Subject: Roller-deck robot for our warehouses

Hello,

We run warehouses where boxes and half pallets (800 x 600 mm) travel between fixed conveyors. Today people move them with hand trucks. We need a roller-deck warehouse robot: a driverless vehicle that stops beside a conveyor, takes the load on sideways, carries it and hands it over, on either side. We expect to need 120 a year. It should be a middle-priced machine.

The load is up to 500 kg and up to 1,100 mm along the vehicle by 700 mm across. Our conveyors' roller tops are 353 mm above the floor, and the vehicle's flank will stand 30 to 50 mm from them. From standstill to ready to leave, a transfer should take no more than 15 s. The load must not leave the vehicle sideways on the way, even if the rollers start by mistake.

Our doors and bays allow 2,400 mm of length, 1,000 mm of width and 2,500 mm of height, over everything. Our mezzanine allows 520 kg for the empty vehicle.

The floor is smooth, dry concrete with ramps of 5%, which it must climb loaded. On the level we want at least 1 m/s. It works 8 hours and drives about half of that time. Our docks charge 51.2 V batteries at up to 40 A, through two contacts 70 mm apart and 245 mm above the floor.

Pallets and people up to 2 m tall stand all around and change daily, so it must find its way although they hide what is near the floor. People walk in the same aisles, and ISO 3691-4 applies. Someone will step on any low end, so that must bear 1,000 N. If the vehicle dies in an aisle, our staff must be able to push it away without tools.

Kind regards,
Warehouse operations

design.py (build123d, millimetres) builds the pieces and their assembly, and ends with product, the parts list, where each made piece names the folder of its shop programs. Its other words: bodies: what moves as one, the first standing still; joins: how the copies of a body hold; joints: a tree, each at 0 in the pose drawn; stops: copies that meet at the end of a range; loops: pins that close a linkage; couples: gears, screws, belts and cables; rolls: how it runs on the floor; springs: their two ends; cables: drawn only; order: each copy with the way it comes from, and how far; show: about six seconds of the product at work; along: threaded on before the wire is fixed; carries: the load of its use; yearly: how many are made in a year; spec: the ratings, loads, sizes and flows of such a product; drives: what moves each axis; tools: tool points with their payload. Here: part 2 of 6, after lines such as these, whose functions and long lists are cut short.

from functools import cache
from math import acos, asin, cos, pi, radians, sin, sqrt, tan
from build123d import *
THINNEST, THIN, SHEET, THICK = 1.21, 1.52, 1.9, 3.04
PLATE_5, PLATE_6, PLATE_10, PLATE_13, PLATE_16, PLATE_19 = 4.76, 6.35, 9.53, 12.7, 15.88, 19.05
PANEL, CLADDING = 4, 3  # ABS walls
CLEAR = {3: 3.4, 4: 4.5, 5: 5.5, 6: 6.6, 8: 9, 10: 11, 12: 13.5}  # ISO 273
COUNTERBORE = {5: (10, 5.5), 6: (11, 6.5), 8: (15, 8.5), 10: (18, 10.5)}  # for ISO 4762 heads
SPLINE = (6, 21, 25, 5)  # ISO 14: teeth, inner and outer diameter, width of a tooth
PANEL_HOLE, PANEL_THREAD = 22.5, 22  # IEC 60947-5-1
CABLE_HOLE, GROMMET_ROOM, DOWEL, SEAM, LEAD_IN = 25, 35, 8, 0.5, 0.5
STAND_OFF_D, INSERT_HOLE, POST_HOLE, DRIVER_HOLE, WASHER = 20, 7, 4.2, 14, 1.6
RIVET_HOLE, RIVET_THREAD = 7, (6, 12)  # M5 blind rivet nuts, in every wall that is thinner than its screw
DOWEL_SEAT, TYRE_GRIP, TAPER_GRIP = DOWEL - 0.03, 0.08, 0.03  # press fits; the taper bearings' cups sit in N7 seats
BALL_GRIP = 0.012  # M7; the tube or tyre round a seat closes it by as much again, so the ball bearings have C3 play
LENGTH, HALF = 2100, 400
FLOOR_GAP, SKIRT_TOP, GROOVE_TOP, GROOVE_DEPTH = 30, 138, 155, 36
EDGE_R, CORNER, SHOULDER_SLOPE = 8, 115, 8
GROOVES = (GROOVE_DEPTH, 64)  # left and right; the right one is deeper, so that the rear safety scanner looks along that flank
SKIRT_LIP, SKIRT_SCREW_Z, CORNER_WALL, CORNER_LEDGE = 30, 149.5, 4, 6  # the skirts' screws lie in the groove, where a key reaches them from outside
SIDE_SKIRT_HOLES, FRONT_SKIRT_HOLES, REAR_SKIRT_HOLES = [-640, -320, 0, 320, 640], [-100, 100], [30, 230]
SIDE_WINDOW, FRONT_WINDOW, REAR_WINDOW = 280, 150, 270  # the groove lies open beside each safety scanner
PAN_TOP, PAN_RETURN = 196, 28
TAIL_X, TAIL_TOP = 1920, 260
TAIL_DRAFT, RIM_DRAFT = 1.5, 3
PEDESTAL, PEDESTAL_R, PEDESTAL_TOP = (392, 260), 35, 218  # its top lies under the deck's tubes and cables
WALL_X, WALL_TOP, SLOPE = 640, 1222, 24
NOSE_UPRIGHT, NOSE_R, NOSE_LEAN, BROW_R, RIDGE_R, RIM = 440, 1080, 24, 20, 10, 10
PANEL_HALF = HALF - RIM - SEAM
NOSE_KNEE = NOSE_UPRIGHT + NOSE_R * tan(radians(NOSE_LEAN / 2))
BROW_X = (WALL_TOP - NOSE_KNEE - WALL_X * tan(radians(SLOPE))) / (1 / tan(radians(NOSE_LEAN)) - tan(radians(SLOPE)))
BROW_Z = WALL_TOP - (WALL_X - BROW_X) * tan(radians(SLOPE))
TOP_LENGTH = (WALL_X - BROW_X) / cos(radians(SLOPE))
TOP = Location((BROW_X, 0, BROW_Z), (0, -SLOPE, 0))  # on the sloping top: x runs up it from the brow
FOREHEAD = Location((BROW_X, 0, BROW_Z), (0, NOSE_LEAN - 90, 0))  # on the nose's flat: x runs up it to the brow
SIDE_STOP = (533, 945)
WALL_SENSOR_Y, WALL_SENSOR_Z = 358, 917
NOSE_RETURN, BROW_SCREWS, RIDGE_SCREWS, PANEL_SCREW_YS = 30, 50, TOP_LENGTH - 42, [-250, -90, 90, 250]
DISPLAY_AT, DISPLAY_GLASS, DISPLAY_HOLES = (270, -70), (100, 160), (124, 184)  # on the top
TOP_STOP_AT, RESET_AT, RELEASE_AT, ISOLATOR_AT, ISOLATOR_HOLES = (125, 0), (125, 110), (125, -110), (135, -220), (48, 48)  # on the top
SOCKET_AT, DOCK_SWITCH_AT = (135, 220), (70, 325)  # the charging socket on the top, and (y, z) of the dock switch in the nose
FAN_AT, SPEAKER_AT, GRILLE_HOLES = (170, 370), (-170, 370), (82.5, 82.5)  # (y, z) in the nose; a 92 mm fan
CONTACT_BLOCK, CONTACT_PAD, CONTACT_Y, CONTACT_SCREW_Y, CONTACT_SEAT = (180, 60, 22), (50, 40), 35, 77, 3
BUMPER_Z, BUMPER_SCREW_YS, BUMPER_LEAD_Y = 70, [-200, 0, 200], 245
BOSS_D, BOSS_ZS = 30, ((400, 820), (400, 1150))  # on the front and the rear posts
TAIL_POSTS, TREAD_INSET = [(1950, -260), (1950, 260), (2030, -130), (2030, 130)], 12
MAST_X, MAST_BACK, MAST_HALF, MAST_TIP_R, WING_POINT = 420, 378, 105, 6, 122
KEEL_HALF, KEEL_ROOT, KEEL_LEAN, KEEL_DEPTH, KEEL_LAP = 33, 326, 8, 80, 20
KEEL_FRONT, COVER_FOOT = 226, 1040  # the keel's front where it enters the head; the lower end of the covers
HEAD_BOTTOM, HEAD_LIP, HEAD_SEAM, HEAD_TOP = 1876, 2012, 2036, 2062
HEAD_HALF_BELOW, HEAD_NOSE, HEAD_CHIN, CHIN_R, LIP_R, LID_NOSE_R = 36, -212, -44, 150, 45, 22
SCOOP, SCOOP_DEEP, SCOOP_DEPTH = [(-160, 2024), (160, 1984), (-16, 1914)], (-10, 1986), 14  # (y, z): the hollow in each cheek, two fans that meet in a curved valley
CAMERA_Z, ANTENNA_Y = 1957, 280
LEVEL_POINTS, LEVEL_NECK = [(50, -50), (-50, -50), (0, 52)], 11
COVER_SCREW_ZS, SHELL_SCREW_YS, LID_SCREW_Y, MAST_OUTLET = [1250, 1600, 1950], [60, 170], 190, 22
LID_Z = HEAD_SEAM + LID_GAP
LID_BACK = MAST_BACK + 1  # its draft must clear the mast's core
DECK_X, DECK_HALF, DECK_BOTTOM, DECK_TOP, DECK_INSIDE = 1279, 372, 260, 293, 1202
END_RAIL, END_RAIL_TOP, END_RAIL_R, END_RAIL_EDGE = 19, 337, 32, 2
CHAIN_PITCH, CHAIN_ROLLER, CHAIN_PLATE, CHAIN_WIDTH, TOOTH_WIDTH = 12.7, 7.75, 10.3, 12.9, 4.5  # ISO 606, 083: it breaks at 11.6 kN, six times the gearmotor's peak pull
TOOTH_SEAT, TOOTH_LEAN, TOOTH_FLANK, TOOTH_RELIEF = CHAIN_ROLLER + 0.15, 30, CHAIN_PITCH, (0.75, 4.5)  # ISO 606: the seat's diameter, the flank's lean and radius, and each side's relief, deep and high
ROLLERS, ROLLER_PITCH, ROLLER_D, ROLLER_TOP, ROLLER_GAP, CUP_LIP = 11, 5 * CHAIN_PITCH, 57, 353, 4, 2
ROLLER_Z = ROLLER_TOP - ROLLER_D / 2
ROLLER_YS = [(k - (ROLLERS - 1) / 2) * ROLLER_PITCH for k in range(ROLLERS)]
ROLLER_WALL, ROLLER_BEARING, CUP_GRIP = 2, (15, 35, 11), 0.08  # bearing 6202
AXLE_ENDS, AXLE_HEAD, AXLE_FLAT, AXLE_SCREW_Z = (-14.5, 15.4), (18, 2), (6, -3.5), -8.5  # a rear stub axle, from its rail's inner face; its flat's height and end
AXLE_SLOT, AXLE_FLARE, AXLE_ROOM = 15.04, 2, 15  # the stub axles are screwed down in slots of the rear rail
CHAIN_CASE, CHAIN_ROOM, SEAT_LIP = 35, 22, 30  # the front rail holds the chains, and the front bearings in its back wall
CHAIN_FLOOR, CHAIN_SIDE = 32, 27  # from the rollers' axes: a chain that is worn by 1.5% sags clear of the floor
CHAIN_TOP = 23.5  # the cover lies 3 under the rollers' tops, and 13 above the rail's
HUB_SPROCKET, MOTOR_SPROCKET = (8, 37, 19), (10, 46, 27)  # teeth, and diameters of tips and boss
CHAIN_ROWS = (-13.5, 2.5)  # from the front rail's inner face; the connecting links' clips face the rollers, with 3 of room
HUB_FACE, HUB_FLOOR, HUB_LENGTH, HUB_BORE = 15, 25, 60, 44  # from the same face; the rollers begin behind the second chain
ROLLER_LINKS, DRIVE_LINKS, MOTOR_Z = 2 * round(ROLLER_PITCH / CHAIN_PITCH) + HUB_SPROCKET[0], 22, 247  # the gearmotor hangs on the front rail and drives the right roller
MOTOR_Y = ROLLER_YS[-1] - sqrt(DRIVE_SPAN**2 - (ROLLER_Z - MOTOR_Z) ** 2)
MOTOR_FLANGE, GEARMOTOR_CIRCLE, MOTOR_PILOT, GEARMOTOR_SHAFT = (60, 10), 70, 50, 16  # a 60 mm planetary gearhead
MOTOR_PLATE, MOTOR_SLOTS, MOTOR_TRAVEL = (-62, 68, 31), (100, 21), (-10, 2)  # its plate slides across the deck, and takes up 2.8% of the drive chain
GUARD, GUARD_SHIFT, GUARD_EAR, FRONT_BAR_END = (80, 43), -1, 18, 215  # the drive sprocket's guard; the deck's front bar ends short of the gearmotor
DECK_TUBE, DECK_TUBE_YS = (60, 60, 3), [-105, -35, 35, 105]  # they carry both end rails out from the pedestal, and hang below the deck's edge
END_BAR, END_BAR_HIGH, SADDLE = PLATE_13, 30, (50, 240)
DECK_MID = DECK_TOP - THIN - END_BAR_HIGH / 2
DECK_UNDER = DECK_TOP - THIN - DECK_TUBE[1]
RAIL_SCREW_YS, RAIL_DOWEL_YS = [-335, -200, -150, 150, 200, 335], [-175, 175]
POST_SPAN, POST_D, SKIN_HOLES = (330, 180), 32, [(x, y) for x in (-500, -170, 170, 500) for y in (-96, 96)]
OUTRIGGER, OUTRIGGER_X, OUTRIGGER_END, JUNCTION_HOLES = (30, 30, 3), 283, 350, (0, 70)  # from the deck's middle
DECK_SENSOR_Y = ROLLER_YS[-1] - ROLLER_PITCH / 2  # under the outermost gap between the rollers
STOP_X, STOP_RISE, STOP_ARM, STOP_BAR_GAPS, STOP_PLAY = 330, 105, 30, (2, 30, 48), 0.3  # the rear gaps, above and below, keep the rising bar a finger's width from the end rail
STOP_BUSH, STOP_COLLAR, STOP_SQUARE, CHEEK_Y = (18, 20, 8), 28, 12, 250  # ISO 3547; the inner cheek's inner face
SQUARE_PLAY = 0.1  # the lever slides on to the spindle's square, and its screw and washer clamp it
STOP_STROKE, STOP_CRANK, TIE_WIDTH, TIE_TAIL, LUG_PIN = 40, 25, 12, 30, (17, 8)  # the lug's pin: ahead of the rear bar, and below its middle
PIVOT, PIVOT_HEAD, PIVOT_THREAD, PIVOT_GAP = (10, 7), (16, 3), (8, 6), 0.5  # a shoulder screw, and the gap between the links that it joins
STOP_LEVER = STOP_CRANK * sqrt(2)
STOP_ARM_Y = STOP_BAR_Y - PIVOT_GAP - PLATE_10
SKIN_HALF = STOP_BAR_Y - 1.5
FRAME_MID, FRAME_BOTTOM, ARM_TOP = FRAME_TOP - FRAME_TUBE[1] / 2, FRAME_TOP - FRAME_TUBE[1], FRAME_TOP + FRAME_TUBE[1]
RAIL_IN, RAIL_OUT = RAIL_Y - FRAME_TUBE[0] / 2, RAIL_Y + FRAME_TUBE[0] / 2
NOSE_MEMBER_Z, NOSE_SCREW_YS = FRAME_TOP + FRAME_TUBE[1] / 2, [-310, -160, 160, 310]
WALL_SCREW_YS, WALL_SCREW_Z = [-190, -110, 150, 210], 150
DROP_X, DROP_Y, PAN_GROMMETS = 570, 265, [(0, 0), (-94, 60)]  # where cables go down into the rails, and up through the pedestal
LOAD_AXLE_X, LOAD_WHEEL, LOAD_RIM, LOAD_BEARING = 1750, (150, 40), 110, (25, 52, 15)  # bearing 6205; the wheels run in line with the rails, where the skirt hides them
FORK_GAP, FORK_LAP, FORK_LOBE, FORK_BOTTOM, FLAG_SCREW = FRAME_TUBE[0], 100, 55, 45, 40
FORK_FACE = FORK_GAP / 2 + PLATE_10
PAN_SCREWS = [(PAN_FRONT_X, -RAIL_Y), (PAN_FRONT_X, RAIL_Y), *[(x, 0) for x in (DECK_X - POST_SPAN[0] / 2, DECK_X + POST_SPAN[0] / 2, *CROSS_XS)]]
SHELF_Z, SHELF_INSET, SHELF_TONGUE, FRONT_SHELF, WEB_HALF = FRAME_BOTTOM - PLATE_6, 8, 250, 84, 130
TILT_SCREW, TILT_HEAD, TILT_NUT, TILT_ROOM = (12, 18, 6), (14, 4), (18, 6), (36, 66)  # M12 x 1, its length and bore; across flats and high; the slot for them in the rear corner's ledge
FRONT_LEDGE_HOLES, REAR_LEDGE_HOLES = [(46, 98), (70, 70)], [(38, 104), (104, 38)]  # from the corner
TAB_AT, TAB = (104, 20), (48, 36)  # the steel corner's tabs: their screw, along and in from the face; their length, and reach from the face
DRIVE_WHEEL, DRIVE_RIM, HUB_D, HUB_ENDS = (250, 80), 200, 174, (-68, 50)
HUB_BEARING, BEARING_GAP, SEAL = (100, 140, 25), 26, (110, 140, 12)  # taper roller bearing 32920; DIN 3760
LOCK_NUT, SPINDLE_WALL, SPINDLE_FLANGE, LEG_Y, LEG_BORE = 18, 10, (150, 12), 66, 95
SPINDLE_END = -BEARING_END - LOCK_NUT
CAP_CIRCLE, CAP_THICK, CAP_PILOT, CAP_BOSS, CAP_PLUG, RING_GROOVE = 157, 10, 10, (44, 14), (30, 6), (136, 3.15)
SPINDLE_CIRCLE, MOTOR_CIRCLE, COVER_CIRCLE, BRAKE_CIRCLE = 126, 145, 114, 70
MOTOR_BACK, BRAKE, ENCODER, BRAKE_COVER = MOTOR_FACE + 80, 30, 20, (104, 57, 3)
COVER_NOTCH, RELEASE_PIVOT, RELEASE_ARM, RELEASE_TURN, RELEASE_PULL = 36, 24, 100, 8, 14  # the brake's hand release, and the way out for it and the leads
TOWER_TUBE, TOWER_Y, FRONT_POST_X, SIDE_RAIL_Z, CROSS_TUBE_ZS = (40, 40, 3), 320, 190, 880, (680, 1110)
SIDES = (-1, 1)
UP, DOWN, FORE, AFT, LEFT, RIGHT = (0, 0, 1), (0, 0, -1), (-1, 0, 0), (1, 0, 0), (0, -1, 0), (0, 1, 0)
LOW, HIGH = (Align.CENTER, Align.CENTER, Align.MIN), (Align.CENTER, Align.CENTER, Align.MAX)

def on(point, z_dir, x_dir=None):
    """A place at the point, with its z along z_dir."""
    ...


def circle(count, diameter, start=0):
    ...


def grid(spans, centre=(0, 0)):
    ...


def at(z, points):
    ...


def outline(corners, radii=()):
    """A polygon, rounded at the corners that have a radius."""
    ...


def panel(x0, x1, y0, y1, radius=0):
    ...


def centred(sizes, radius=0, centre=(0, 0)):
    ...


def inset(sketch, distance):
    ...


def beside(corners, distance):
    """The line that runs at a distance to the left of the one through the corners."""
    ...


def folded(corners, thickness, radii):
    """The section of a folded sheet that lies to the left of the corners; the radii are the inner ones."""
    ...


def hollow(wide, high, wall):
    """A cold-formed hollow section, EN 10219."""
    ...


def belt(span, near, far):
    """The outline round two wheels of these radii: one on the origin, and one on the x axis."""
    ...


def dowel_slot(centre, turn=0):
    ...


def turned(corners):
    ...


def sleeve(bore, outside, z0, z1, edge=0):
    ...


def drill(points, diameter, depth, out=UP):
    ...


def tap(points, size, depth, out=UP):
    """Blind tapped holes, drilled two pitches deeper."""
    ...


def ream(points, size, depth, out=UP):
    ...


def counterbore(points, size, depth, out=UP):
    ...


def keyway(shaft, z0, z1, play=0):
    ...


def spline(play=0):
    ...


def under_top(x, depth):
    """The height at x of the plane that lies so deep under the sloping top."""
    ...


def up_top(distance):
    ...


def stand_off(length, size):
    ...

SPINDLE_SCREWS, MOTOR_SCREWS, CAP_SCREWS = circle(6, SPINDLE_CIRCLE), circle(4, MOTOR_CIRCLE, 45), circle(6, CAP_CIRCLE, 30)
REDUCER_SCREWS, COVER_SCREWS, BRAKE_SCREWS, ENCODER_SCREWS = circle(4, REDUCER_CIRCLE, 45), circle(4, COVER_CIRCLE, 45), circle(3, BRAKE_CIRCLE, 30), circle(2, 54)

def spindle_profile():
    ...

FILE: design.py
def make_spindle():
    """Hollow, for the reducer; its end has the M100 x 2 thread of the lock nut."""
    with BuildPart() as spindle:
        add(turned(spindle_profile()))
        drill(at(LEG_Y, SPINDLE_SCREWS), 8, SPINDLE_FLANGE[1])
        drill(at(SPINDLE_END, REDUCER_SCREWS), CLEAR[6], SPINDLE_WALL, DOWN)
    return spindle.part


def drive_hub_profile():
    seat, rim, half, (outer, inner) = (HUB_BEARING[1] - TAPER_GRIP) / 2, (DRIVE_RIM + TYRE_GRIP) / 2, DRIVE_WHEEL[1] / 2, HUB_ENDS
    return [(seat, outer, 1), (HUB_D / 2, outer, 1), (HUB_D / 2, -half), (rim, -half, 1), (rim, half), (rim + 2, half), (rim + 2, half + 4, LEAD_IN), (seat + 10, half + 4), (seat + 10, inner, 1),
            (seat, inner, 1), (seat, BEARING_GAP / 2), (seat - 4, BEARING_GAP / 2), (seat - 4, -BEARING_GAP / 2), (seat, -BEARING_GAP / 2)]


def make_drive_hub():
    """Its rim is knurled under the tyre's band."""
    with BuildPart() as hub:
        add(turned(drive_hub_profile()))
        tap(at(HUB_ENDS[0], CAP_SCREWS), 8, 18, DOWN)
    return hub.part


CAP_END = HUB_ENDS[0] - CAP_THICK - CAP_BOSS[1]
CAP_MOUTH, RING_MIDDLE = CAP_END - CAP_PLUG[1] - 1, HUB_ENDS[0] + CAP_PILOT / 2


def drive_cap_profile():
    face, pilot, (groove, wide) = HUB_ENDS[0], HUB_BEARING[1] / 2 - 0.05, RING_GROOVE
    return [(SPLINE[1] / 2, CAP_END, LEAD_IN), (CAP_PLUG[0] / 2, CAP_END), (CAP_PLUG[0] / 2, CAP_MOUTH, LEAD_IN), (CAP_BOSS[0] / 2, CAP_MOUTH, 1),
            (CAP_BOSS[0] / 2, face - CAP_THICK), (HUB_D / 2, face - CAP_THICK, 1), (HUB_D / 2, face), (pilot, face),
            (pilot, RING_MIDDLE - wide / 2), (groove / 2, RING_MIDDLE - wide / 2), (groove / 2, RING_MIDDLE + wide / 2), (pilot, RING_MIDDLE + wide / 2), (pilot, face + CAP_PILOT, 1),
            (pilot - 8, face + CAP_PILOT), (pilot - 8, RING_MIDDLE), (SPLINE[1] / 2, RING_MIDDLE, LEAD_IN)]


def make_drive_cap():
    with BuildPart() as cap:
        add(turned(drive_cap_profile()))
        extrude(Plane.XY.offset(CAP_END) * spline(), RING_MIDDLE - CAP_END, dir=UP, mode=Mode.SUBTRACT)
        drill(at(HUB_ENDS[0], CAP_SCREWS), CLEAR[8], CAP_THICK)
    return cap.part


def brake_cover_profile():
    outside, high, wall = BRAKE_COVER
    return [(outside / 2 - wall, 0, LEAD_IN), (COVER_CIRCLE / 2 + 5, 0), (COVER_CIRCLE / 2 + 5, 5, LEAD_IN), (outside / 2, 5), (outside / 2, high, 2), (0, high), (0, high - wall), (outside / 2 - wall, high - wall)]


def cover_notch():
    return panel(-COVER_NOTCH / 2, COVER_NOTCH / 2, BRAKE_COVER[0] / 4, COVER_CIRCLE / 2 + 20)


def make_brake_cover():
    """It slides on past the release lever and the leads of brake and encoder."""
    with BuildPart() as cover:
        add(turned(brake_cover_profile()))
        extrude(cover_notch(), BRAKE + ENCODER - 2, mode=Mode.SUBTRACT)
        drill(at(5, COVER_SCREWS), CLEAR[4], 5)
    return cover.part


# Load wheels

LOAD_SHOULDER = LOAD_WHEEL[1] / 2 - LOAD_BEARING[2]


def load_hub_profile():
    seat, rim, half = (LOAD_BEARING[1] - BALL_GRIP) / 2, (LOAD_RIM + TYRE_GRIP) / 2, LOAD_WHEEL[1] / 2
    return [(seat, -half, LEAD_IN), (rim, -half, 1), (rim, half, 1), (seat, half, LEAD_IN), (seat, LOAD_SHOULDER), (seat - 3, LOAD_SHOULDER), (seat - 3, -LOAD_SHOULDER), (seat, -LOAD_SHOULDER)]


def make_load_hub():
    """Its rim is knurled under the tyre's band."""
    return turned(load_hub_profile())


def load_pin_profile():
    return sleeve(0, LOAD_BEARING[0] - 0.02, 0, 2 * FORK_FACE, 1)


def make_load_pin():
    with BuildPart() as pin:
        add(turned(load_pin_profile()))
        tap([(0, 0, 0)], 10, 24, DOWN)
    return pin.part


def make_pin_flag():
    """It keeps the pin in and still. With one screw out, it draws the pin inward, and the wheel drops out with the skirt in place."""
    with BuildPart() as flag:
        with BuildSketch():
            SlotCenterPoint((FLAG_SCREW / 2, 0), (FLAG_SCREW, 0), 30)
        extrude(amount=PLATE_5)
        drill([(0, 0, PLATE_5)], CLEAR[10], PLATE_5)
        drill([(FLAG_SCREW, 0, PLATE_5)], CLEAR[6], PLATE_5)
    return flag.part


def spacer_profile(bearing, length):
    return sleeve(bearing[0] + 0.2, bearing[0] * 1.2 + 2, 0, length, 0.3)


LOAD_SPACER = (FORK_GAP - LOAD_WHEEL[1]) / 2 - 0.3


def make_load_sleeve():
    return turned(spacer_profile(LOAD_BEARING, 2 * LOAD_SHOULDER))


def make_load_spacer():
    return turned(spacer_profile(LOAD_BEARING, LOAD_SPACER))


# Deck frame: one weldment under the skin


def make_deck_tube():
    """All four are drilled alike: for the skin on the outer pair, for the junction box on the inner."""
    with BuildPart() as tube:
        extrude(Plane.YZ * hollow(*DECK_TUBE), DECK_INSIDE / 2 - END_BAR, both=True)
        drill([(x, y - DECK_TUBE_YS[-1], DECK_TUBE[1] / 2) for x, y in SKIN_HOLES if y > 0], RIVET_HOLE, DECK_TUBE[2])
        drill([(0, 0, -DECK_TUBE[1] / 2)], RIVET_HOLE, DECK_TUBE[2], DOWN)
    return tube.part


# End bars and end rails have their origin on the face where they meet, at the height of the rollers' axes; x runs across the deck, and z points at the rollers.
RAIL_SCREWS = [(y, DECK_MID - ROLLER_Z) for y in RAIL_SCREW_YS]
RAIL_DOWELS = [(y, DECK_MID - ROLLER_Z) for y in RAIL_DOWEL_YS]
FRONT_RAIL_SCREWS = [screw for screw in RAIL_SCREWS if screw[0] < FRONT_BAR_END]


def end_bar_outline(end=SKIN_HALF - 5):
    """Its middle reaches down, and shuts the tubes' ends."""
    top, low, under = [z - ROLLER_Z for z in (DECK_MID + END_BAR_HIGH / 2, DECK_MID - END_BAR_HIGH / 2, DECK_UNDER)]
    start, foot = 5 - SKIN_HALF, OUTRIGGER_ROOT + 5
    root = foot + low - under
    return outline([(start, low), (-root, low), (-foot, under), (foot, under), (root, low), (end, low), (end, top), (start, top)], [0, 20, 6, 6, 20])


def make_front_bar():
    with BuildPart() as bar:
        extrude(end_bar_outline(FRONT_BAR_END), END_BAR)
        drill(at(END_BAR, FRONT_RAIL_SCREWS), 6, END_BAR)
        drill(at(END_BAR, RAIL_DOWELS), DOWEL_SEAT, END_BAR)
    return bar.part


def make_rear_bar():
    with BuildPart() as bar:
        extrude(end_bar_outline(), END_BAR)
        drill(at(END_BAR, RAIL_SCREWS), CLEAR[6], END_BAR)
        drill(at(END_BAR, RAIL_DOWELS), DOWEL_SEAT, END_BAR)
    return bar.part


def make_saddle():
    with BuildPart() as saddle:
        extrude(centred(SADDLE, 20), PLATE_16)
        drill(at(PLATE_16, grid((0, POST_SPAN[1]))), 12, PLATE_16)
    return saddle.part


OUTRIGGER_ROOT = DECK_TUBE_YS[-1] + DECK_TUBE[0] / 2


def make_outrigger():
    with BuildPart() as tube:
        extrude(Plane.XZ * hollow(*OUTRIGGER), OUTRIGGER_END - OUTRIGGER_ROOT, dir=RIGHT)
        drill([(0, DECK_SENSOR_Y - OUTRIGGER_ROOT, OUTRIGGER[1] / 2)], CLEAR[12], OUTRIGGER[2])
        drill([(0, DECK_SENSOR_Y - OUTRIGGER_ROOT, -OUTRIGGER[1] / 2)], 12, OUTRIGGER[2], DOWN)  # M12 x 1
    return tube.part


def make_stop_cheek():
    """A pair of them bears each spindle of a load stop."""
    with BuildPart() as cheek:
        extrude(panel(OUTRIGGER_X - STOP_X + OUTRIGGER[0] / 2, 18, -OUTRIGGER[1] / 2, OUTRIGGER[1] / 2, [0, 3, 3, 0]), PLATE_10)
        drill([(0, 0, PLATE_10)], STOP_BUSH[1], PLATE_10)
    return cheek.part


def make_actuator_lug():
    """Its origin is on the pin; x runs to the rear bar."""
    with BuildPart() as lug:
        extrude(centred((2 * LUG_PIN[0] - 6, 24), [8, 0, 0, 8], (3, 0)), PLATE_10 / 2, both=True)
        drill([(0, 0, PLATE_10 / 2)], PIVOT_THREAD[0], PLATE_10)
    return lug.part


def make_deck_skin():
    low = DECK_BOTTOM - DECK_TOP
    with BuildPart() as skin:
        extrude(Plane.YZ * folded([(SKIN_HALF, low), (SKIN_HALF, 0), (-SKIN_HALF, 0), (-SKIN_HALF, low)], THIN, [1.6, 1.6]), DECK_INSIDE / 2 - SEAM, both=True)
        drill(at(0, SKIN_HOLES), CLEAR[5], THIN)
        drill(at(0, grid((2 * OUTRIGGER_X, 2 * DECK_SENSOR_Y))), CLEAR[12], THIN)
        for x, y in grid((2 * STOP_X, 2 * (STOP_ARM_Y + 13))):  # for the arms
            extrude(centred((STOP_RISE + STOP_ARM + 6, 30), 1, (x - STOP_RISE / 2, y)), low, mode=Mode.SUBTRACT)
    return skin.part


# Load stops. A self-locking actuator pushes a tie rod, whose two levers raise the arms by 70 degrees. Its nut can only push: when it draws back,
# the bar sinks by its own weight, with 40 N on a hand under it and under 145 N near a pivot, and can be lifted off again.

SQUARE_END, COLLAR_Z = -STOP_PLAY - PLATE_10 + 0.4, OUTRIGGER_END - CHEEK_Y + STOP_PLAY


def stop_spindle_profile():
    """Its origin is on the inner cheek's inner face. The arm is welded round the collar, and in its own bore, where the spindle ends 3 short."""
    r, collar, arm = STOP_BUSH[0] / 2 - 0.02, STOP_COLLAR / 2, STOP_ARM_Y - CHEEK_Y
    return [(0, SQUARE_END), (r, SQUARE_END, LEAD_IN), (r, COLLAR_Z), (collar, COLLAR_Z, LEAD_IN), (collar, arm), (r, arm), (r, arm + PLATE_10 - 3, LEAD_IN), (0, arm + PLATE_10 - 3)]


def spindle_square():
    return centred((STOP_SQUARE - SQUARE_PLAY,) * 2)


def make_stop_spindle():
    with BuildPart() as spindle:
        add(turned(stop_spindle_profile()))
        with BuildSketch(Plane.XY.offset(SQUARE_END)):
            Circle(STOP_BUSH[0])
            add(spindle_square(), mode=Mode.SUBTRACT)
        extrude(amount=-STOP_PLAY - SQUARE_END, mode=Mode.SUBTRACT)
        tap([(0, 0, SQUARE_END)], 6, 16, DOWN)
    return spindle.part


def make_stop_arm():
    """The pivot's head sinks flush in the face toward the load."""
    with BuildPart() as arm:
        with BuildSketch():
            SlotCenterPoint((STOP_RISE / 2, 0), (STOP_RISE, 0), STOP_ARM)
        extrude(amount=PLATE_10)
        drill([(0, 0, PLATE_10)], STOP_BUSH[0], PLATE_10)
        drill([(STOP_RISE, 0, PLATE_10)], PIVOT[0], PLATE_10)
        drill([(STOP_RISE, 0, 0)], PIVOT_HEAD[0] + 1, PLATE_10 - PLATE_6, DOWN)
    return arm.part


def make_load_stop():
    """Its origin is at the deck's middle, and y points up."""
    half, end, (front, above, below) = (DECK_TOP - DECK_BOTTOM) / 2, DECK_INSIDE / 2, STOP_BAR_GAPS
    with BuildPart() as bar:
        extrude(outline([(front - end, -half), (end - below, -half), (end - above, half), (front - end, half)], [3] * 4), PLATE_13)
        drill(at(PLATE_13, grid((2 * STOP_X, 0), (-STOP_RISE, 0))), PIVOT_THREAD[0], PLATE_13)
    return bar.part


def stop_lever_blank():
    with BuildPart() as lever:
        with BuildSketch():
            Circle(STOP_COLLAR / 2)
            SlotCenterPoint((STOP_LEVER / 2, 0), (STOP_LEVER, 0), 2 * PIVOT[0])
        extrude(amount=PLATE_10)
        Hole((STOP_SQUARE - 0.5) / 2)
    return lever.part


def lever_square():
    return outline(circle(4, STOP_SQUARE * sqrt(2)))


def make_stop_lever():
    """It points along the square's diagonal."""
    with BuildPart() as lever:
        add(stop_lever_blank())
        extrude(lever_square(), PLATE_10, dir=UP, mode=Mode.SUBTRACT)
        drill([(STOP_LEVER, 0, PLATE_10)], PIVOT_THREAD[0], PLATE_10)
    return lever.part


def make_tie_rod():
    """Its tail takes the actuator."""
    with BuildPart() as rod:
        with BuildSketch():
            Rectangle(2 * STOP_X, TIE_WIDTH)
            with Locations((-STOP_X, 0)):
                Circle(PIVOT[0])
            SlotCenterPoint((STOP_X + TIE_TAIL / 2, 0), (STOP_X, 0), 2 * PIVOT[0])
        extrude(amount=PLATE_6)
        drill(at(PLATE_6, grid((2 * STOP_X, 0))), PIVOT[0], PLATE_6)
        drill([(STOP_X + TIE_TAIL, 0, PLATE_6)], PIVOT_THREAD[0], PLATE_6)
    return rod.part


# End rails and chain guards. With the cover off, every chain lies open from above, and each roller lifts out by itself.

DOWEL_DEPTH, RAIL_THREAD = 11, 14
CASE_HALF, RAIL_BOTTOM, RAIL_TOP = ROLLER_YS[-1] + CHAIN_SIDE, DECK_BOTTOM - ROLLER_Z, END_RAIL_TOP - ROLLER_Z
BACK_WALL, BACK_Z = CHAIN_CASE - CHAIN_ROOM, -(CHAIN_CASE + CHAIN_ROOM) / 2  # the front rail's back wall, and its middle
COVER_R, COVER_TAB, COVER_SCREW_Y, COVER_GAP = 18, -30, -22, 1.5
MOTOR_AT = (MOTOR_Y, MOTOR_Z - ROLLER_Z)
MOTOR_PLATE_SCREWS = grid((MOTOR_SLOTS[0], 0), (MOTOR_Y, MOTOR_AT[1] + MOTOR_SLOTS[1]))
GEARMOTOR_SCREWS = circle(4, GEARMOTOR_CIRCLE, 45)
KEEPER_SCREWS = [(y + ROLLER_PITCH / 2, BACK_Z) for y in ROLLER_YS[:-1]]
GUARD_SCREWS = [(MOTOR_Y + GUARD_SHIFT + side * (GUARD[0] / 2 + 10), RAIL_BOTTOM, BACK_Z) for side in SIDES]


def end_rail_outline():
    return panel(-DECK_HALF, DECK_HALF, RAIL_BOTTOM, RAIL_TOP, [END_RAIL_EDGE, END_RAIL_EDGE, END_RAIL_R, END_RAIL_R])


def axle_slots(top, half):
    """The seats of the axles, which flare toward the top, and the room above them."""
    r, mouth = AXLE_SLOT / 2, AXLE_SLOT / 2 + AXLE_FLARE / 2
    side = [(r, 0), (r, top - AXLE_FLARE), (mouth, top)]
    with BuildSketch(mode=Mode.PRIVATE) as slots:
        add(panel(-half, half, top, top + 20))
        with Locations([(y, 0) for y in ROLLER_YS]):
            Circle(r)
            add(outline(side + [(-x, y) for x, y in side[::-1]]))
    return slots.sketch


def rail_dowels():
    ream(at(0, RAIL_DOWELS[:1]), DOWEL, DOWEL_DEPTH)
    extrude(dowel_slot(RAIL_DOWELS[1]), -DOWEL_DEPTH, mode=Mode.SUBTRACT)


def make_rear_rail():
    with BuildPart() as rail:
        extrude(end_rail_outline(), -END_RAIL)
        fillet(rail.faces().sort_by(Axis.Z)[0].edges(), END_RAIL_EDGE - 0.5)
        extrude(axle_slots(RAIL_TOP, CASE_HALF), AXLE_ROOM, dir=DOWN, mode=Mode.SUBTRACT)
        tap([(y, 1 - AXLE_SLOT / 2, AXLE_SCREW_Z) for y in ROLLER_YS], 5, RAIL_THREAD + 1, RIGHT)
        rail_dowels()
        tap(at(0, RAIL_SCREWS), 6, RAIL_THREAD)
    return rail.part


def chain_room():
    """The trough, and the way down from it for the drive chain, at both ends of the gearmotor's travel."""
    with BuildSketch(mode=Mode.PRIVATE) as room:
        add(panel(-CASE_HALF, CASE_HALF, -CHAIN_FLOOR, RAIL_TOP + 16, [CHAIN_SIDE, CHAIN_SIDE, 0, 0]))
        for shift in MOTOR_TRAVEL:
            motor = Vector(MOTOR_AT) + (shift, 0)
            way = Vector(ROLLER_YS[-1], 0) - motor
            with Locations(on(motor, UP, tuple(way))):
                add(belt(way.length, CHAIN_SIDE + 4, CHAIN_SIDE - 1))
    return room.sketch


def bearing_seats():
    """Half of each front bearing's seat, with a lip for its outer ring."""
    axes = [(y, 0, -CHAIN_ROOM) for y in ROLLER_YS]
    drill(axes, ROLLER_BEARING[1] - BALL_GRIP, ROLLER_BEARING[2])
    drill(axes, SEAT_LIP, BACK_WALL)

def make_front_rail():
    """A trough for the chains. Its back wall is parted at the rollers' axes, and bears their front bearings next to the sprockets."""
    with BuildPart() as rail:
        extrude(end_rail_outline(), -CHAIN_CASE)
        extrude(chain_room(), CHAIN_ROOM, dir=DOWN, mode=Mode.SUBTRACT)
        with Locations([(side * (CASE_HALF + 20), 0, -END_RAIL) for side in SIDES]):
            Box(40, 200, CHAIN_CASE, align=HIGH, mode=Mode.SUBTRACT)
        extrude(Plane.XY.offset(-CHAIN_ROOM) * panel(-DECK_HALF, DECK_HALF, 0, CHAIN_TOP), -BACK_WALL, mode=Mode.SUBTRACT)
        bearing_seats()
        rail_dowels()
        counterbore(at(-CHAIN_CASE, FRONT_RAIL_SCREWS), 6, CHAIN_CASE, DOWN)
        tap(at(0, MOTOR_PLATE_SCREWS), 6, RAIL_THREAD)
        tap([(x, 0, z) for x, z in KEEPER_SCREWS], 5, RAIL_THREAD, RIGHT)
        for side in SIDES:
            tap([(side * CASE_HALF, COVER_SCREW_Y, BACK_Z)], 4, 9, (side, 0, 0))
        tap(GUARD_SCREWS, 4, 9, LEFT)
    return rail.part


def keeper_outline(bottom=0):
    return panel(-CASE_HALF, CASE_HALF, bottom, CHAIN_TOP, [0, 0, COVER_R, COVER_R])


def make_axle_keeper():
    """The cover's back, and the cap of all the front bearings: screwed down on the rail, it nips their outer rings."""
    with BuildPart() as keeper:
        extrude(Plane.XY.offset(-CHAIN_ROOM) * keeper_outline(), -BACK_WALL)
        bearing_seats()
        counterbore([(x, CHAIN_TOP, z) for x, z in KEEPER_SCREWS], 5, CHAIN_TOP, RIGHT)
    return keeper.part


def make_chain_cover():
    """A strip that is rolled down round the outer sprockets; its tabs are screwed to the rail from the vehicle's sides."""
    x, y = CASE_HALF - COVER_R, CHAIN_TOP - COVER_R
    corners = [(-CASE_HALF, COVER_TAB), (-CASE_HALF, CHAIN_TOP), (CASE_HALF, CHAIN_TOP), (CASE_HALF, COVER_TAB)]
    rise = RAIL_TOP + SEAM - y  # over the rail's ends, the strip is cut square to its bend
    reach = x + 2 * sqrt(COVER_R**2 - rise**2)
    half = [(x, y), (reach, y + 2 * rise), (reach, COVER_TAB)]
    with BuildPart() as cover:
        extrude(Plane.XY.offset(-CHAIN_CASE) * folded(corners, SHEET, [COVER_R] * 2), CHAIN_CASE + HUB_FACE - COVER_GAP, dir=UP)
        extrude(Plane.XY.offset(-END_RAIL - SEAM) * outline(half + [(-a, b) for a, b in half[::-1]]), END_RAIL + 2 * SEAM, dir=UP, mode=Mode.SUBTRACT)
        with BuildSketch(Plane.XZ.offset(-CHAIN_TOP)), Locations([(a, -CHAIN_CASE) for a, _ in KEEPER_SCREWS]):  # notches for the keeper's screws
            SlotCenterToCenter(BACK_WALL, COUNTERBORE[5][0], rotation=90)
        extrude(amount=-SHEET, mode=Mode.SUBTRACT)
        for side in SIDES:
            drill([(side * (CASE_HALF + SHEET), COVER_SCREW_Y, BACK_Z)], CLEAR[4], SHEET, (side, 0, 0))
    return cover.part


def make_chain_comb():
    """It hangs from the cover over the hubs' necks, and keeps out a finger that lies between two rollers"""
    with BuildPart() as comb:
        with BuildSketch():
            add(keeper_outline(COVER_TAB))
            with Locations([(y, COVER_TAB) for y in ROLLER_YS]):
                SlotCenterToCenter(-2 * COVER_TAB, HUB_SPROCKET[2] + 2 * COVER_GAP, rotation=90, mode=Mode.SUBTRACT)
        extrude(amount=-THIN)
    return comb.part


def make_motor_plate():
    """Its slots set the drive chain. Unscrewed, it sinks with the gearmotor onto the pan, and both come out sideways under the deck."""
    left, right, half = MOTOR_PLATE
    with BuildPart() as plate:
        with BuildSketch():
            add(panel(left, right, -half, half, 4))
            Circle(MOTOR_PILOT / 2 + 0.1, mode=Mode.SUBTRACT)
            with Locations(grid((MOTOR_SLOTS[0], 0), (-sum(MOTOR_TRAVEL) / 2, MOTOR_SLOTS[1]))):
                SlotCenterToCenter(MOTOR_TRAVEL[1] - MOTOR_TRAVEL[0], CLEAR[6], mode=Mode.SUBTRACT)
        extrude(amount=PLATE_6)
        drill(at(PLATE_6, GEARMOTOR_SCREWS), 5, PLATE_6)
    return plate.part


def make_sprocket_guard():
    """It hangs under the front rail, between the housing's wall and the motor plate."""
    half, deep = GUARD[0] / 2, GUARD[1]
    corners = [(half + GUARD_EAR, 0), (half, 0), (half, -deep), (-half, -deep), (-half, 0), (-half - GUARD_EAR, 0)]
    with BuildPart() as guard:
        extrude(folded(corners, THIN, [1.6] * 4), CHAIN_CASE / 2 - SEAM, both=True)
        drill([(x - MOTOR_Y - GUARD_SHIFT, 0, z + CHAIN_CASE / 2) for x, _, z in GUARD_SCREWS], CLEAR[4], THIN, RIGHT)
    return guard.part


# Rollers. The tube is the beam: in front its hub turns in a bearing of the rail, and behind it turns on a stub axle

ROLLER_LENGTH = DECK_INSIDE - HUB_FACE - ROLLER_GAP - 2 * CUP_LIP
CUP_D, CUP_LENGTH = ROLLER_D - 2 * ROLLER_WALL + CUP_GRIP, 18  # knurled where the tube grips it
DRIVE_BOSS, SET_SCREW_Z = (-6.5, 15.5), 9  # the drive sprocket's ends and its set screw, from its teeth


def make_roller_tube():
    return turned(sleeve(ROLLER_D - 2 * ROLLER_WALL, ROLLER_D, 0, ROLLER_LENGTH))


def roller_axle_profile():
    """The rear bearing slides on it, away from its head as the deck shrinks in welding."""
    r, (end, neck), (head, thick) = ROLLER_BEARING[0] / 2 - 0.01, AXLE_ENDS, AXLE_HEAD
    return [(0, end), (r, end, LEAD_IN), (r, neck), (head / 2, neck), (head / 2, neck + thick, LEAD_IN), (0, neck + thick)]


def axle_flat():
    return panel(-ROLLER_BEARING[0], ROLLER_BEARING[0], AXLE_FLAT[0], AXLE_FLAT[0] + ROLLER_BEARING[0])


def make_roller_axle():
    with BuildPart() as axle:
        add(turned(roller_axle_profile()))
        extrude(Plane.XY.offset(AXLE_FLAT[1]) * axle_flat(), AXLE_ENDS[0], mode=Mode.SUBTRACT)
        drill([(0, AXLE_FLAT[0], AXLE_SCREW_Z)], CLEAR[5], ROLLER_BEARING[0], RIGHT)
    return axle.part


def end_cup_profile():
    outside, wide = ROLLER_BEARING[1] - BALL_GRIP, ROLLER_BEARING[2]
    return [(outside / 2, 0, LEAD_IN), (ROLLER_D / 2, 0, 1), (ROLLER_D / 2, CUP_LIP), (CUP_D / 2, CUP_LIP), (CUP_D / 2, CUP_LENGTH, 1), (outside / 2 - 2.5, CUP_LENGTH), (outside / 2 - 2.5, wide), (outside / 2, wide)]


def make_end_cup():
    return turned(end_cup_profile())


def pitch_radius(sprocket):
    return CHAIN_PITCH / 2 / sin(pi / sprocket[0])


def tooth_gap(sprocket):
    """A seat for the chain's roller, and flanks that curve away from it as it swings out."""
    pitch, seat, lean = pitch_radius(sprocket), TOOTH_SEAT / 2, radians(TOOTH_LEAN)
    centre = (pitch - (seat + TOOTH_FLANK) * sin(lean), (seat + TOOTH_FLANK) * cos(lean))
    flank = [(centre[0] + TOOTH_FLANK * sin(share * lean), centre[1] - TOOTH_FLANK * cos(share * lean)) for share in (1, 1.5, 2)]
    other = [(x, -y) for x, y in flank]
    with BuildSketch(mode=Mode.PRIVATE) as gap:
        with BuildLine():
            ThreePointArc(flank[0], (pitch - seat, 0), other[0])
            ThreePointArc(*other)
            Polyline(other[2], (pitch + 14, other[2][1]), (pitch + 14, flank[2][1]), flank[2])
            ThreePointArc(*flank[::-1])
        make_face()
    return gap.sketch


@cache
def tooth_gaps(sprocket):
    with BuildSketch(mode=Mode.PRIVATE) as gaps:
        with PolarLocations(0, sprocket[0]):
            add(tooth_gap(sprocket))
    return gaps.sketch


def tooth_ring(z, sprocket, spare=0):
    """Both sides taper toward the tips, and lead the chain's plates on; a blank may stand out by a spare radius."""
    (_, tip, boss), (deep, high), half = sprocket, TOOTH_RELIEF, TOOTH_WIDTH / 2
    side = [(boss / 2, half), (tip / 2 - high, half), (tip / 2 + spare, half - deep * (1 + spare / high))]
    return [(r, z - w) for r, w in side] + [(r, z + w) for r, w in side[::-1]]


def sprocket_hub_profile(spare=0):
    """Its origin is in the plane of the front rail's inner face. The journal is k6."""
    journal, boss, end, lip = (ROLLER_BEARING[0] + BALL_GRIP) / 2, HUB_SPROCKET[2], -CHAIN_ROOM - ROLLER_BEARING[2], HUB_FACE + CUP_LIP
    return [(0, end), (journal, end, LEAD_IN), (journal, -CHAIN_ROOM), (boss / 2, -CHAIN_ROOM), *tooth_ring(CHAIN_ROWS[0], HUB_SPROCKET, spare), *tooth_ring(CHAIN_ROWS[1], HUB_SPROCKET, spare),
            (boss / 2, HUB_FACE), (ROLLER_D / 2, HUB_FACE, 1), (ROLLER_D / 2, lip), (CUP_D / 2, lip), (CUP_D / 2, HUB_LENGTH, 1), (HUB_BORE / 2, HUB_LENGTH), (HUB_BORE / 2, HUB_FLOOR), (0, HUB_FLOOR)]


def make_sprocket_hub():
    with BuildPart() as hub:
        add(turned(sprocket_hub_profile()))
        extrude(Plane.XY.offset(CHAIN_ROWS[1] + TOOTH_WIDTH) * tooth_gaps(HUB_SPROCKET), CHAIN_CASE, dir=DOWN, mode=Mode.SUBTRACT)
    return hub.part


def drive_sprocket_profile():
    bore, boss, (start, end) = GEARMOTOR_SHAFT / 2, MOTOR_SPROCKET[2], DRIVE_BOSS
    return [(bore, start, LEAD_IN), (boss / 2, start, LEAD_IN), *tooth_ring(0, MOTOR_SPROCKET), (boss / 2, end, LEAD_IN), (bore, end, LEAD_IN)]


def make_drive_sprocket():
    boss = MOTOR_SPROCKET[2] / 2
    with BuildPart() as sprocket:
        add(turned(drive_sprocket_profile()))
        extrude(tooth_gaps(MOTOR_SPROCKET), TOOTH_WIDTH, both=True, mode=Mode.SUBTRACT)
        keyway(GEARMOTOR_SHAFT, *DRIVE_BOSS)
        drill([(-boss, 0, SET_SCREW_Z)], 4, boss, FORE)
    return sprocket.part


# Skirt and pan. The skirt is parted at its corners


def skirt_section(wall, groove=GROOVE_DEPTH):
    """Across the skirt: x is inward from its face, y is up from the floor. It ends under the covers, so that it comes off outward."""
    rise = GROOVE_DEPTH * tan(radians(SHOULDER_SLOPE))
    return folded([(groove, GROOVE_TOP - SEAM), (groove, SKIRT_TOP + rise), (0, SKIRT_TOP), (0, FLOOR_GAP), (SKIRT_LIP, FLOOR_GAP)], wall, [2, EDGE_R - wall, EDGE_R - wall])


def skirt(length, holes, window, groove=GROOVE_DEPTH):
    """A straight skirt along y, with its face at x = 0. The groove's wall takes the screws, and lies open at -y."""
    with BuildPart() as sheet:
        extrude(Plane.XZ * skirt_section(SHEET, groove), length / 2 - SEAM, both=True)
        extrude(Plane.XY.offset(SKIRT_TOP - 10) * panel(groove - 7, 2 * groove, -length, window - length / 2), SKIRT_TOP, mode=Mode.SUBTRACT)
        drill([(groove, y, SKIRT_SCREW_Z) for y in holes], CLEAR[5], SHEET, FORE)
    return sheet.part


def side_skirt(groove):
    with BuildPart() as sheet:
        add(mirror(skirt(LENGTH - 2 * CORNER, SIDE_SKIRT_HOLES, SIDE_WINDOW, groove), Plane.XZ, mode=Mode.PRIVATE))
    return sheet.part


def make_left_skirt():
    return side_skirt(GROOVES[0])


def make_right_skirt():
    return side_skirt(GROOVES[1])


def make_rear_skirt():
    return skirt(2 * (HALF - CORNER), REAR_SKIRT_HOLES, REAR_WINDOW)


def make_front_skirt():
    with BuildPart() as sheet:
        add(skirt(2 * (HALF - CORNER), FRONT_SKIRT_HOLES, FRONT_WINDOW))
        drill([(0, y, BUMPER_Z) for y in BUMPER_SCREW_YS], CLEAR[5], SHEET, FORE)
        drill([(0, BUMPER_LEAD_Y, BUMPER_Z)], 14, SHEET, FORE)
    return sheet.part


def skirt_corner(round_corner, ledge_holes):
    """A corner of the skirt: x and y run inward from its two faces. A ledge hangs it under the shelf, and two tongues lie behind the straight skirts."""
    section = Plane.XZ.offset(-CORNER) * skirt_section(CORNER_WALL)
    diagonal = Plane((0, 0, 0), z_dir=(-1, 1, 0))
    plan = panel(0, CORNER + 1, 0, CORNER + 1, [CORNER if round_corner else EDGE_R, 0, 0, 0])
    with BuildPart() as corner:
        if round_corner:
            revolve(section, Axis((CORNER, CORNER, 0), UP), 90)
        else:
            extrude(section, CORNER, dir=LEFT)
            split(bisect_by=diagonal)
            mirror(about=diagonal)
            extrude(plan, GROOVE_TOP, mode=Mode.INTERSECT)
        with BuildSketch(Plane.XY.offset(SHELF_Z)):
            add(inset(plan, 2))
            add(outline([(CORNER, CORNER - 50), (CORNER, CORNER), (CORNER - 50, CORNER)] if round_corner else [(CORNER, 50), (CORNER, CORNER), (50, CORNER)]), mode=Mode.SUBTRACT)
        extrude(amount=-CORNER_LEDGE)
        tongue = Plane.XY.offset(FLOOR_GAP + 12) * panel(SHEET + 0.3, SHEET + 0.3 + CORNER_WALL, CORNER - 12, CORNER + 18)
        extrude([tongue.face(), tongue.face().mirror(diagonal)], SKIRT_TOP - FLOOR_GAP - 24, dir=UP)
        drill(at(SHELF_Z, ledge_holes), CLEAR[5], CORNER_LEDGE)
    return corner.part


def make_front_corner():
    with BuildPart() as corner:
        add(mirror(skirt_corner(False, FRONT_LEDGE_HOLES), Plane.XZ, mode=Mode.PRIVATE))
    return corner.part


def make_front_scanner_corner():
    """A steel guard round the leading scanner: a knock goes into the shelf's edges, 5 short of the scanner. It has no rounded lower edge"""
    with BuildPart() as guard:
        extrude(Plane.XY.offset(FLOOR_GAP) * folded([(0, CORNER), (0, 0), (CORNER, 0)], PLATE_5, [PLATE_5]), SKIRT_TOP - FLOOR_GAP, dir=UP)
    return guard.part


def make_corner_tab():
    """Two of them hang the steel corner under the shelf; the origin is on the screw, and x points inward"""
    with BuildPart() as tab:
        extrude(panel(PLATE_5 - TAB_AT[1], TAB[1] - TAB_AT[1], -TAB[0] / 2, TAB[0] / 2, [0, 6, 6, 0]), -PLATE_6)
        Hole(CLEAR[8] / 2)
    return tab.part


def make_rear_corner():
    return skirt_corner(True, REAR_LEDGE_HOLES)


def make_rear_scanner_corner():
    """Its shoulder is cut away round the scanner, and its ledge round the scanner's screws."""
    half, start = TILT_ROOM
    with BuildPart() as corner:
        add(skirt_corner(True, REAR_LEDGE_HOLES))
        extrude(Plane.XY.offset(SKIRT_TOP - 8) * inset(panel(0, 3 * CORNER, 0, 3 * CORNER, [CORNER, 0, 0, 0]), 12), 40, mode=Mode.SUBTRACT)
        with BuildSketch(Plane((0, 0, SHELF_Z), x_dir=(1, 1, 0), z_dir=UP)):
            add(panel(start, 2 * CORNER, -half, half, 14))
            add(panel(CORNER, 2 * CORNER, -half - 14, half + 14))
        extrude(amount=-CORNER_LEDGE, mode=Mode.SUBTRACT)
    return corner.part


def make_pan():
    """Its origin is on top, under the deck's middle."""
    low = GROOVE_TOP - PAN_TOP
    corners = [(HALF - PAN_RETURN, low), (HALF, low), (HALF, 0), (-HALF, 0), (-HALF, low), (PAN_RETURN - HALF, low)]
    with BuildPart() as pan:
        extrude(Plane.YZ.offset(WALL_X + SEAM - DECK_X) * folded(corners, THIN, [3, EDGE_R - THIN, EDGE_R - THIN, 3]), TAIL_X - WALL_X - 2 * SEAM)
        drill(at(0, grid(POST_SPAN)), POST_D + 14, THIN)
        drill([(x - DECK_X, y, 0) for x, y in PAN_SCREWS], CLEAR[5], THIN)
        drill(at(0, PAN_GROMMETS), CABLE_HOLE, THIN)
    return pan.part


def make_pedestal_half():
    x, y = PEDESTAL[0] / 2, PEDESTAL[1] / 2
    with BuildPart() as half:
        extrude(folded([(x, SEAM / 2), (x, y), (-x, y), (-x, SEAM / 2)], THIN, [PEDESTAL_R - THIN] * 2), PEDESTAL_TOP - PAN_TOP)
    return half.part


@cache
def tail_body(wall=0):
    with BuildPart(mode=Mode.PRIVATE) as body:
        extrude(inset(panel(0, LENGTH - TAIL_X, -HALF, HALF, [12, CORNER, CORNER, 12]), wall), TAIL_TOP - GROOVE_TOP - wall, dir=UP, taper=TAIL_DRAFT)
        fillet(body.faces().sort_by(Axis.Z)[-1].edges(), EDGE_R - wall)
    return body.part


def make_tail_cover():
    with BuildPart() as cover:
        add(tail_body())
        add(tail_body(CLADDING), mode=Mode.SUBTRACT)
    return cover.part


TREAD_Z = TAIL_TOP - CLADDING - PLATE_6


def make_tail_tread():
    """It lies under the cover's top and bears a person who steps there"""
    edge = HALF - TREAD_INSET
    with BuildPart() as tread:
        extrude(panel(TREAD_INSET, LENGTH - TAIL_X - TREAD_INSET, -edge, edge, [3, CORNER - TREAD_INSET, CORNER - TREAD_INSET, 3]), PLATE_6)
    return tread.part


def make_tail_post():
    return stand_off(TREAD_Z - FRAME_BOTTOM, 8)


# Housing


def make_cover_boss():
    """An ABS boss, bonded to its cover, with a hole for a heat-set insert."""
    with BuildPart() as boss:
        Cylinder(BOSS_D / 2, HALF - PANEL - TOWER_Y - TOWER_TUBE[0] / 2, align=LOW)
        drill([(0, 0, 0)], INSERT_HOLE, 18, DOWN)
    return boss.part


@cache
def side_body(wall=0):
    corners = [(0, GROOVE_TOP), (0, NOSE_KNEE), (BROW_X, BROW_Z), (WALL_X, WALL_TOP), (WALL_X, GROOVE_TOP)]
    with BuildPart(mode=Mode.PRIVATE) as body:
        extrude(inset(outline(corners, [RIDGE_R, NOSE_R, BROW_R, RIDGE_R, RIDGE_R]), wall), RIM - wall, dir=UP, taper=RIM_DRAFT)
        fillet(body.faces().sort_by(Axis.Z)[-1].edges(), EDGE_R - wall)
    return body.part


@cache
def make_left_cover():
    with BuildPart() as cover:
        add(side_body())
        add(side_body(PANEL), mode=Mode.SUBTRACT)
        drill([(*SIDE_STOP, RIM)], PANEL_HOLE, PANEL)
    return cover.part


def make_right_cover():
    with BuildPart() as cover:
        add(mirror(make_left_cover(), Plane.YZ, mode=Mode.PRIVATE))
    return cover.part


def grille(centre):
    with BuildSketch(mode=Mode.PRIVATE) as slots:
        for k in range(-3, 4):
            with Locations((centre[0], centre[1] + 11 * k)):
                SlotOverall(2 * sqrt(42**2 - (11 * k) ** 2), 6)
    return slots.sketch


def make_nose():
    with BuildPart() as nose:
        extrude(Plane.XZ * folded([up_top(NOSE_RETURN), (BROW_X, BROW_Z), (0, NOSE_KNEE), (0, GROOVE_TOP)], PANEL, [BROW_R - PANEL, NOSE_R - PANEL]), PANEL_HALF, both=True)
        drill([(0, y, NOSE_MEMBER_Z) for y in NOSE_SCREW_YS], CLEAR[6], PANEL, FORE)
        drill([(0, *DOCK_SWITCH_AT)], PANEL_HOLE, PANEL, FORE)
        extrude(Plane.YZ * centred((CONTACT_BLOCK[0] + 3, CONTACT_BLOCK[1] + 3), 7, (0, NOSE_MEMBER_Z)), PANEL, mode=Mode.SUBTRACT)
        for centre in (FAN_AT, SPEAKER_AT):
            extrude(Plane.YZ * grille(centre), PANEL, mode=Mode.SUBTRACT)
            drill([(0, y, z) for y, z in grid(GRILLE_HOLES, centre)], CLEAR[4], PANEL, FORE)
        with BuildSketch(Plane(FOREHEAD)):
            with Locations([(-BROW_SCREWS, y) for y in PANEL_SCREW_YS]):
                Circle(CLEAR[6] / 2)
            with Locations((-98, 0)), GridLocations(12, 110, 3, 4):
                SlotOverall(90, 6, rotation=90)  # the air's way out
        extrude(amount=-PANEL, mode=Mode.SUBTRACT)
    return nose.part


TOP_SCREWS = [(x, y) for x in (BROW_SCREWS, RIDGE_SCREWS) for y in PANEL_SCREW_YS]


def make_top_panel():
    """Its origin is the brow. The mast stands in a notch that is open to the right."""
    stretch, middle = 1 / cos(radians(SLOPE)), (MAST_X - BROW_X) / cos(radians(SLOPE)) - PANEL / 2 * tan(radians(SLOPE))
    keel, front = (KEEL_HALF + 2) * stretch, keel_front(under_top(MAST_X - KEEL_HALF, PANEL)) - 1.5
    wing = [(keel, front), (keel, KEEL_ROOT - 4), ((MAST_HALF + 2.5) * stretch, MAST_BACK - 12), ((MAST_HALF + 2.5) * stretch, HALF)]
    with BuildPart() as top:
        with BuildSketch():
            add(panel(NOSE_RETURN + SEAM, TOP_LENGTH - 7, -PANEL_HALF, PANEL_HALF))
            add(outline([(middle + x, y) for x, y in wing] + [(middle - x, y) for x, y in wing[::-1]]), mode=Mode.SUBTRACT)
            add(centred((DISPLAY_GLASS[0] + 1, DISPLAY_GLASS[1] + 1), 4, DISPLAY_AT), mode=Mode.SUBTRACT)
        extrude(amount=-PANEL)
        drill(at(0, TOP_SCREWS), CLEAR[6], PANEL)
        drill(at(0, grid(DISPLAY_HOLES, DISPLAY_AT) + grid(ISOLATOR_HOLES, ISOLATOR_AT)), CLEAR[4], PANEL)
        drill(at(0, [TOP_STOP_AT, RESET_AT, RELEASE_AT, SOCKET_AT]), PANEL_HOLE, PANEL)
        drill(at(0, [ISOLATOR_AT]), 42, PANEL)
    return top.part


def make_rear_wall():
    """Its origin is on the floor, under its outer face. A tongue reaches down between the rails; the flange lies under the top."""
    end = TOP * Pos(RIDGE_SCREWS - 22, 0, -PANEL)
    with BuildPart() as wall:
        extrude(Plane.XZ * folded([(0, WALL_SCREW_Z - 15), (0, under_top(WALL_X, PANEL)), (end.position.X - WALL_X, end.position.Z)], SHEET, [2.5]), PANEL_HALF, both=True)
        for side in SIDES:
            extrude(Plane.YZ * panel(*sorted((side * (RAIL_IN - 5), side * HALF)), 0, PAN_TOP), -SHEET, mode=Mode.SUBTRACT)
        drill([(0, y, WALL_SCREW_Z) for y in WALL_SCREW_YS], CLEAR[5], SHEET, AFT)
        drill([(0, side * WALL_SENSOR_Y, WALL_SENSOR_Z) for side in SIDES], PANEL_HOLE, SHEET, AFT)
        with Locations([Pos(-WALL_X, 0, 0) * TOP * Pos(RIDGE_SCREWS, y, -PANEL) for y in PANEL_SCREW_YS]):
            Hole(CLEAR[6] / 2, 2 * SHEET)
    return wall.part


# Mast covers and head


def keel_front(z):
    return KEEL_FRONT - (HEAD_BOTTOM - z) * tan(radians(KEEL_LEAN))


def mast_corners(front):
    """The outside of the mast in plan, from the keel's front round the back and to the front again."""
    half = [(KEEL_HALF, front), (KEEL_HALF, KEEL_ROOT), (WING_POINT, MAST_BACK)]
    return half + [(-x, y) for x, y in half[::-1]]


def make_mast_cover():
    seam = lambda z: (keel_front(z) + KEEL_DEPTH, z - COVER_FOOT)
    high = HEAD_SEAM - COVER_FOOT
    with BuildPart() as cover:
        extrude(folded(mast_corners(seam(COVER_FOOT)[0]), CLADDING, [4, MAST_TIP_R - CLADDING, MAST_TIP_R - CLADDING, 4]), high)
        extrude(Plane.YZ * outline([(0, 0), seam(COVER_FOOT), seam(HEAD_BOTTOM + 20), (seam(HEAD_BOTTOM + 20)[0], high), (0, high)]), MAST_HALF, both=True, mode=Mode.SUBTRACT)
        drill([(0, MAST_BACK, z - COVER_FOOT) for z in COVER_SCREW_ZS], CLEAR[6], CLADDING, RIGHT)
    return cover.part


def make_keel_cover():
    """A channel that leans against the mast cover, bonded between its cheeks."""
    half, deep = KEEL_HALF - CLADDING, KEEL_DEPTH + KEEL_LAP
    with BuildPart() as keel:
        extrude(folded([(-half, deep), (-half, 0), (half, 0), (half, deep)], CLADDING, [3, 3]), (HEAD_BOTTOM + 24 - COVER_FOOT) / cos(radians(KEEL_LEAN)))
    return keel.part


HEAD_HIGH = HEAD_SEAM - HEAD_BOTTOM
CHIN_WAY = Vector(0, HEAD_NOSE + 2 - HEAD_CHIN, HEAD_LIP - HEAD_BOTTOM).normalized()  # up the slanted underside
CAMERA_OUT = (0, -CHIN_WAY.Z, CHIN_WAY.Y)
CAMERA_AT = Vector(0, HEAD_CHIN, 0) + CHIN_WAY * ((CAMERA_Z - HEAD_BOTTOM) / CHIN_WAY.Z)


def cheek(y, z):
    """A point on the head's sloping side."""
    return Vector(HEAD_HALF_BELOW + (MAST_HALF - HEAD_HALF_BELOW) * (z - HEAD_BOTTOM) / HEAD_HIGH, y, z - HEAD_BOTTOM)


def head_scoop(out, wall):
    """Two fans run from the hollow's upper and lower corner to its valley. Inside, each lies one wall deeper."""
    upper, tip, lower = [cheek(*corner) + out * CLADDING / 3 for corner in SCOOP]
    arc = Edge.make_three_point_arc(upper + (lower - upper) / 3, cheek(*SCOOP_DEEP) - out * SCOOP_DEPTH, tip)

    def inward(share):
        normals = [(arc @ share - corner).cross(arc % share).normalized() for corner in (upper, lower)]
        a, b = [normal if normal.dot(out) > 0 else -normal for normal in normals]
        return (a + b) * (-wall / (1 + a.dot(b))) / 2 - (a + b).normalized() * wall / 2  # between a mitre and a round

    front, deep, tip = [arc @ share + inward(share) for share in (0, 0.5, 1)]
    crest = (tip + front) / 2 + ((tip + front) / 2 - deep) * 2
    valley = Wire([Edge.make_three_point_arc(front, deep, tip), Edge.make_line(tip, crest), Edge.make_line(crest, front)])
    return Solid.make_loft([Vertex(upper + inward(0.6)), valley, Vertex(lower + inward(0.5))], ruled=True)


@cache
def head_body(wall=0, back=MAST_BACK):
    out = Vector(HEAD_HIGH, 0, HEAD_HALF_BELOW - MAST_HALF).normalized()
    with BuildPart(mode=Mode.PRIVATE) as body:
        profile = beside([(HEAD_NOSE - 2, HEAD_HIGH + 24), (HEAD_NOSE + 2, HEAD_LIP - HEAD_BOTTOM), (HEAD_CHIN, 0), (back, 0)], wall)
        extrude(Plane.YZ * outline([*profile, (back, HEAD_HIGH + 24)], [0, LIP_R - wall, CHIN_R - wall]), MAST_HALF + 30, both=True)
        for side in SIDES:
            split(bisect_by=Plane((side * (HEAD_HALF_BELOW - wall / out.X), 0, 0), z_dir=(-side * out.X, 0, -out.Z)))
        split(bisect_by=Plane.XY.offset(HEAD_HIGH + 10), keep=Keep.BOTTOM)
        fillet([e for e in body.edges() if abs(e.center().X) > 1 and e.center().Z < HEAD_HIGH + 9 and e.center().Y < back - 1], EDGE_R - wall)
        split(bisect_by=Plane.XY.offset(HEAD_HIGH), keep=Keep.BOTTOM)
        scoop = head_scoop(out, wall)
        add([scoop, scoop.mirror(Plane.YZ)], mode=Mode.SUBTRACT)
    return body.part


def head_opening():
    """Where the mast enters the head from behind; it meets the cheeks in a mitre."""
    half = [(KEEL_HALF - CLADDING + 1, KEEL_FRONT - 1), (KEEL_HALF - CLADDING + 1, KEEL_FRONT + KEEL_DEPTH - 10), (KEEL_HALF + 1, KEEL_FRONT + KEEL_DEPTH - 2), (KEEL_HALF + 1, KEEL_ROOT - 3),
            (WING_POINT + 4, MAST_BACK - 1), (WING_POINT + 4, MAST_BACK + 40)]
    return outline(half + [(-x, y) for x, y in half[::-1]], [5, 0, 0, 0, 0, 0, 0, 0, 0, 0, 0, 5])


def make_head_shell():
    with BuildPart() as shell:
        add(head_body())
        add(head_body(CLADDING), mode=Mode.SUBTRACT)
        extrude(head_opening(), HEAD_HIGH, mode=Mode.SUBTRACT)
        drill([(0, y, 0) for y in SHELL_SCREW_YS], CLEAR[5], CLADDING, DOWN)
        drill([CAMERA_AT], PANEL_HOLE, CLADDING, CAMERA_OUT)
    return shell.part


@cache
def lid_body(wall=0):
    high = HEAD_TOP - LID_Z
    lean = (high - wall) * tan(radians(RIM_DRAFT))
    with BuildPart(mode=Mode.PRIVATE) as body:
        profile = [(LID_BACK - wall, 0), (LID_BACK - wall - lean, high - wall), (HEAD_NOSE + wall + lean, high - wall), (HEAD_NOSE + wall, 0)]
        extrude(Plane.YZ * outline(profile, [0, EDGE_R + 1 - wall, LID_NOSE_R - wall]), MAST_HALF, both=True)
        for side in SIDES:
            split(bisect_by=Plane((side * (MAST_HALF - wall), 0, 0), z_dir=(-side, 0, -tan(radians(RIM_DRAFT)))))
        fillet([e for e in body.edges() if abs(e.center().X) > 1 and e.center().Z > 0.5], EDGE_R - wall)
    return body.part


def make_head_lid():
    high = HEAD_TOP - LID_Z
    with BuildPart() as lid:
        add(lid_body())
        add(lid_body(CLADDING), mode=Mode.SUBTRACT)
        drill(at(high, LEVEL_POINTS), LEVEL_NECK + 1, CLADDING)
        drill([(0, LID_SCREW_Y, high)], CLEAR[6], CLADDING)
        drill([(0, 0, high)], GROMMET_ROOM, CLADDING)
        drill([(0, ANTENNA_Y, high)], PANEL_HOLE, CLADDING)
    return lid.part
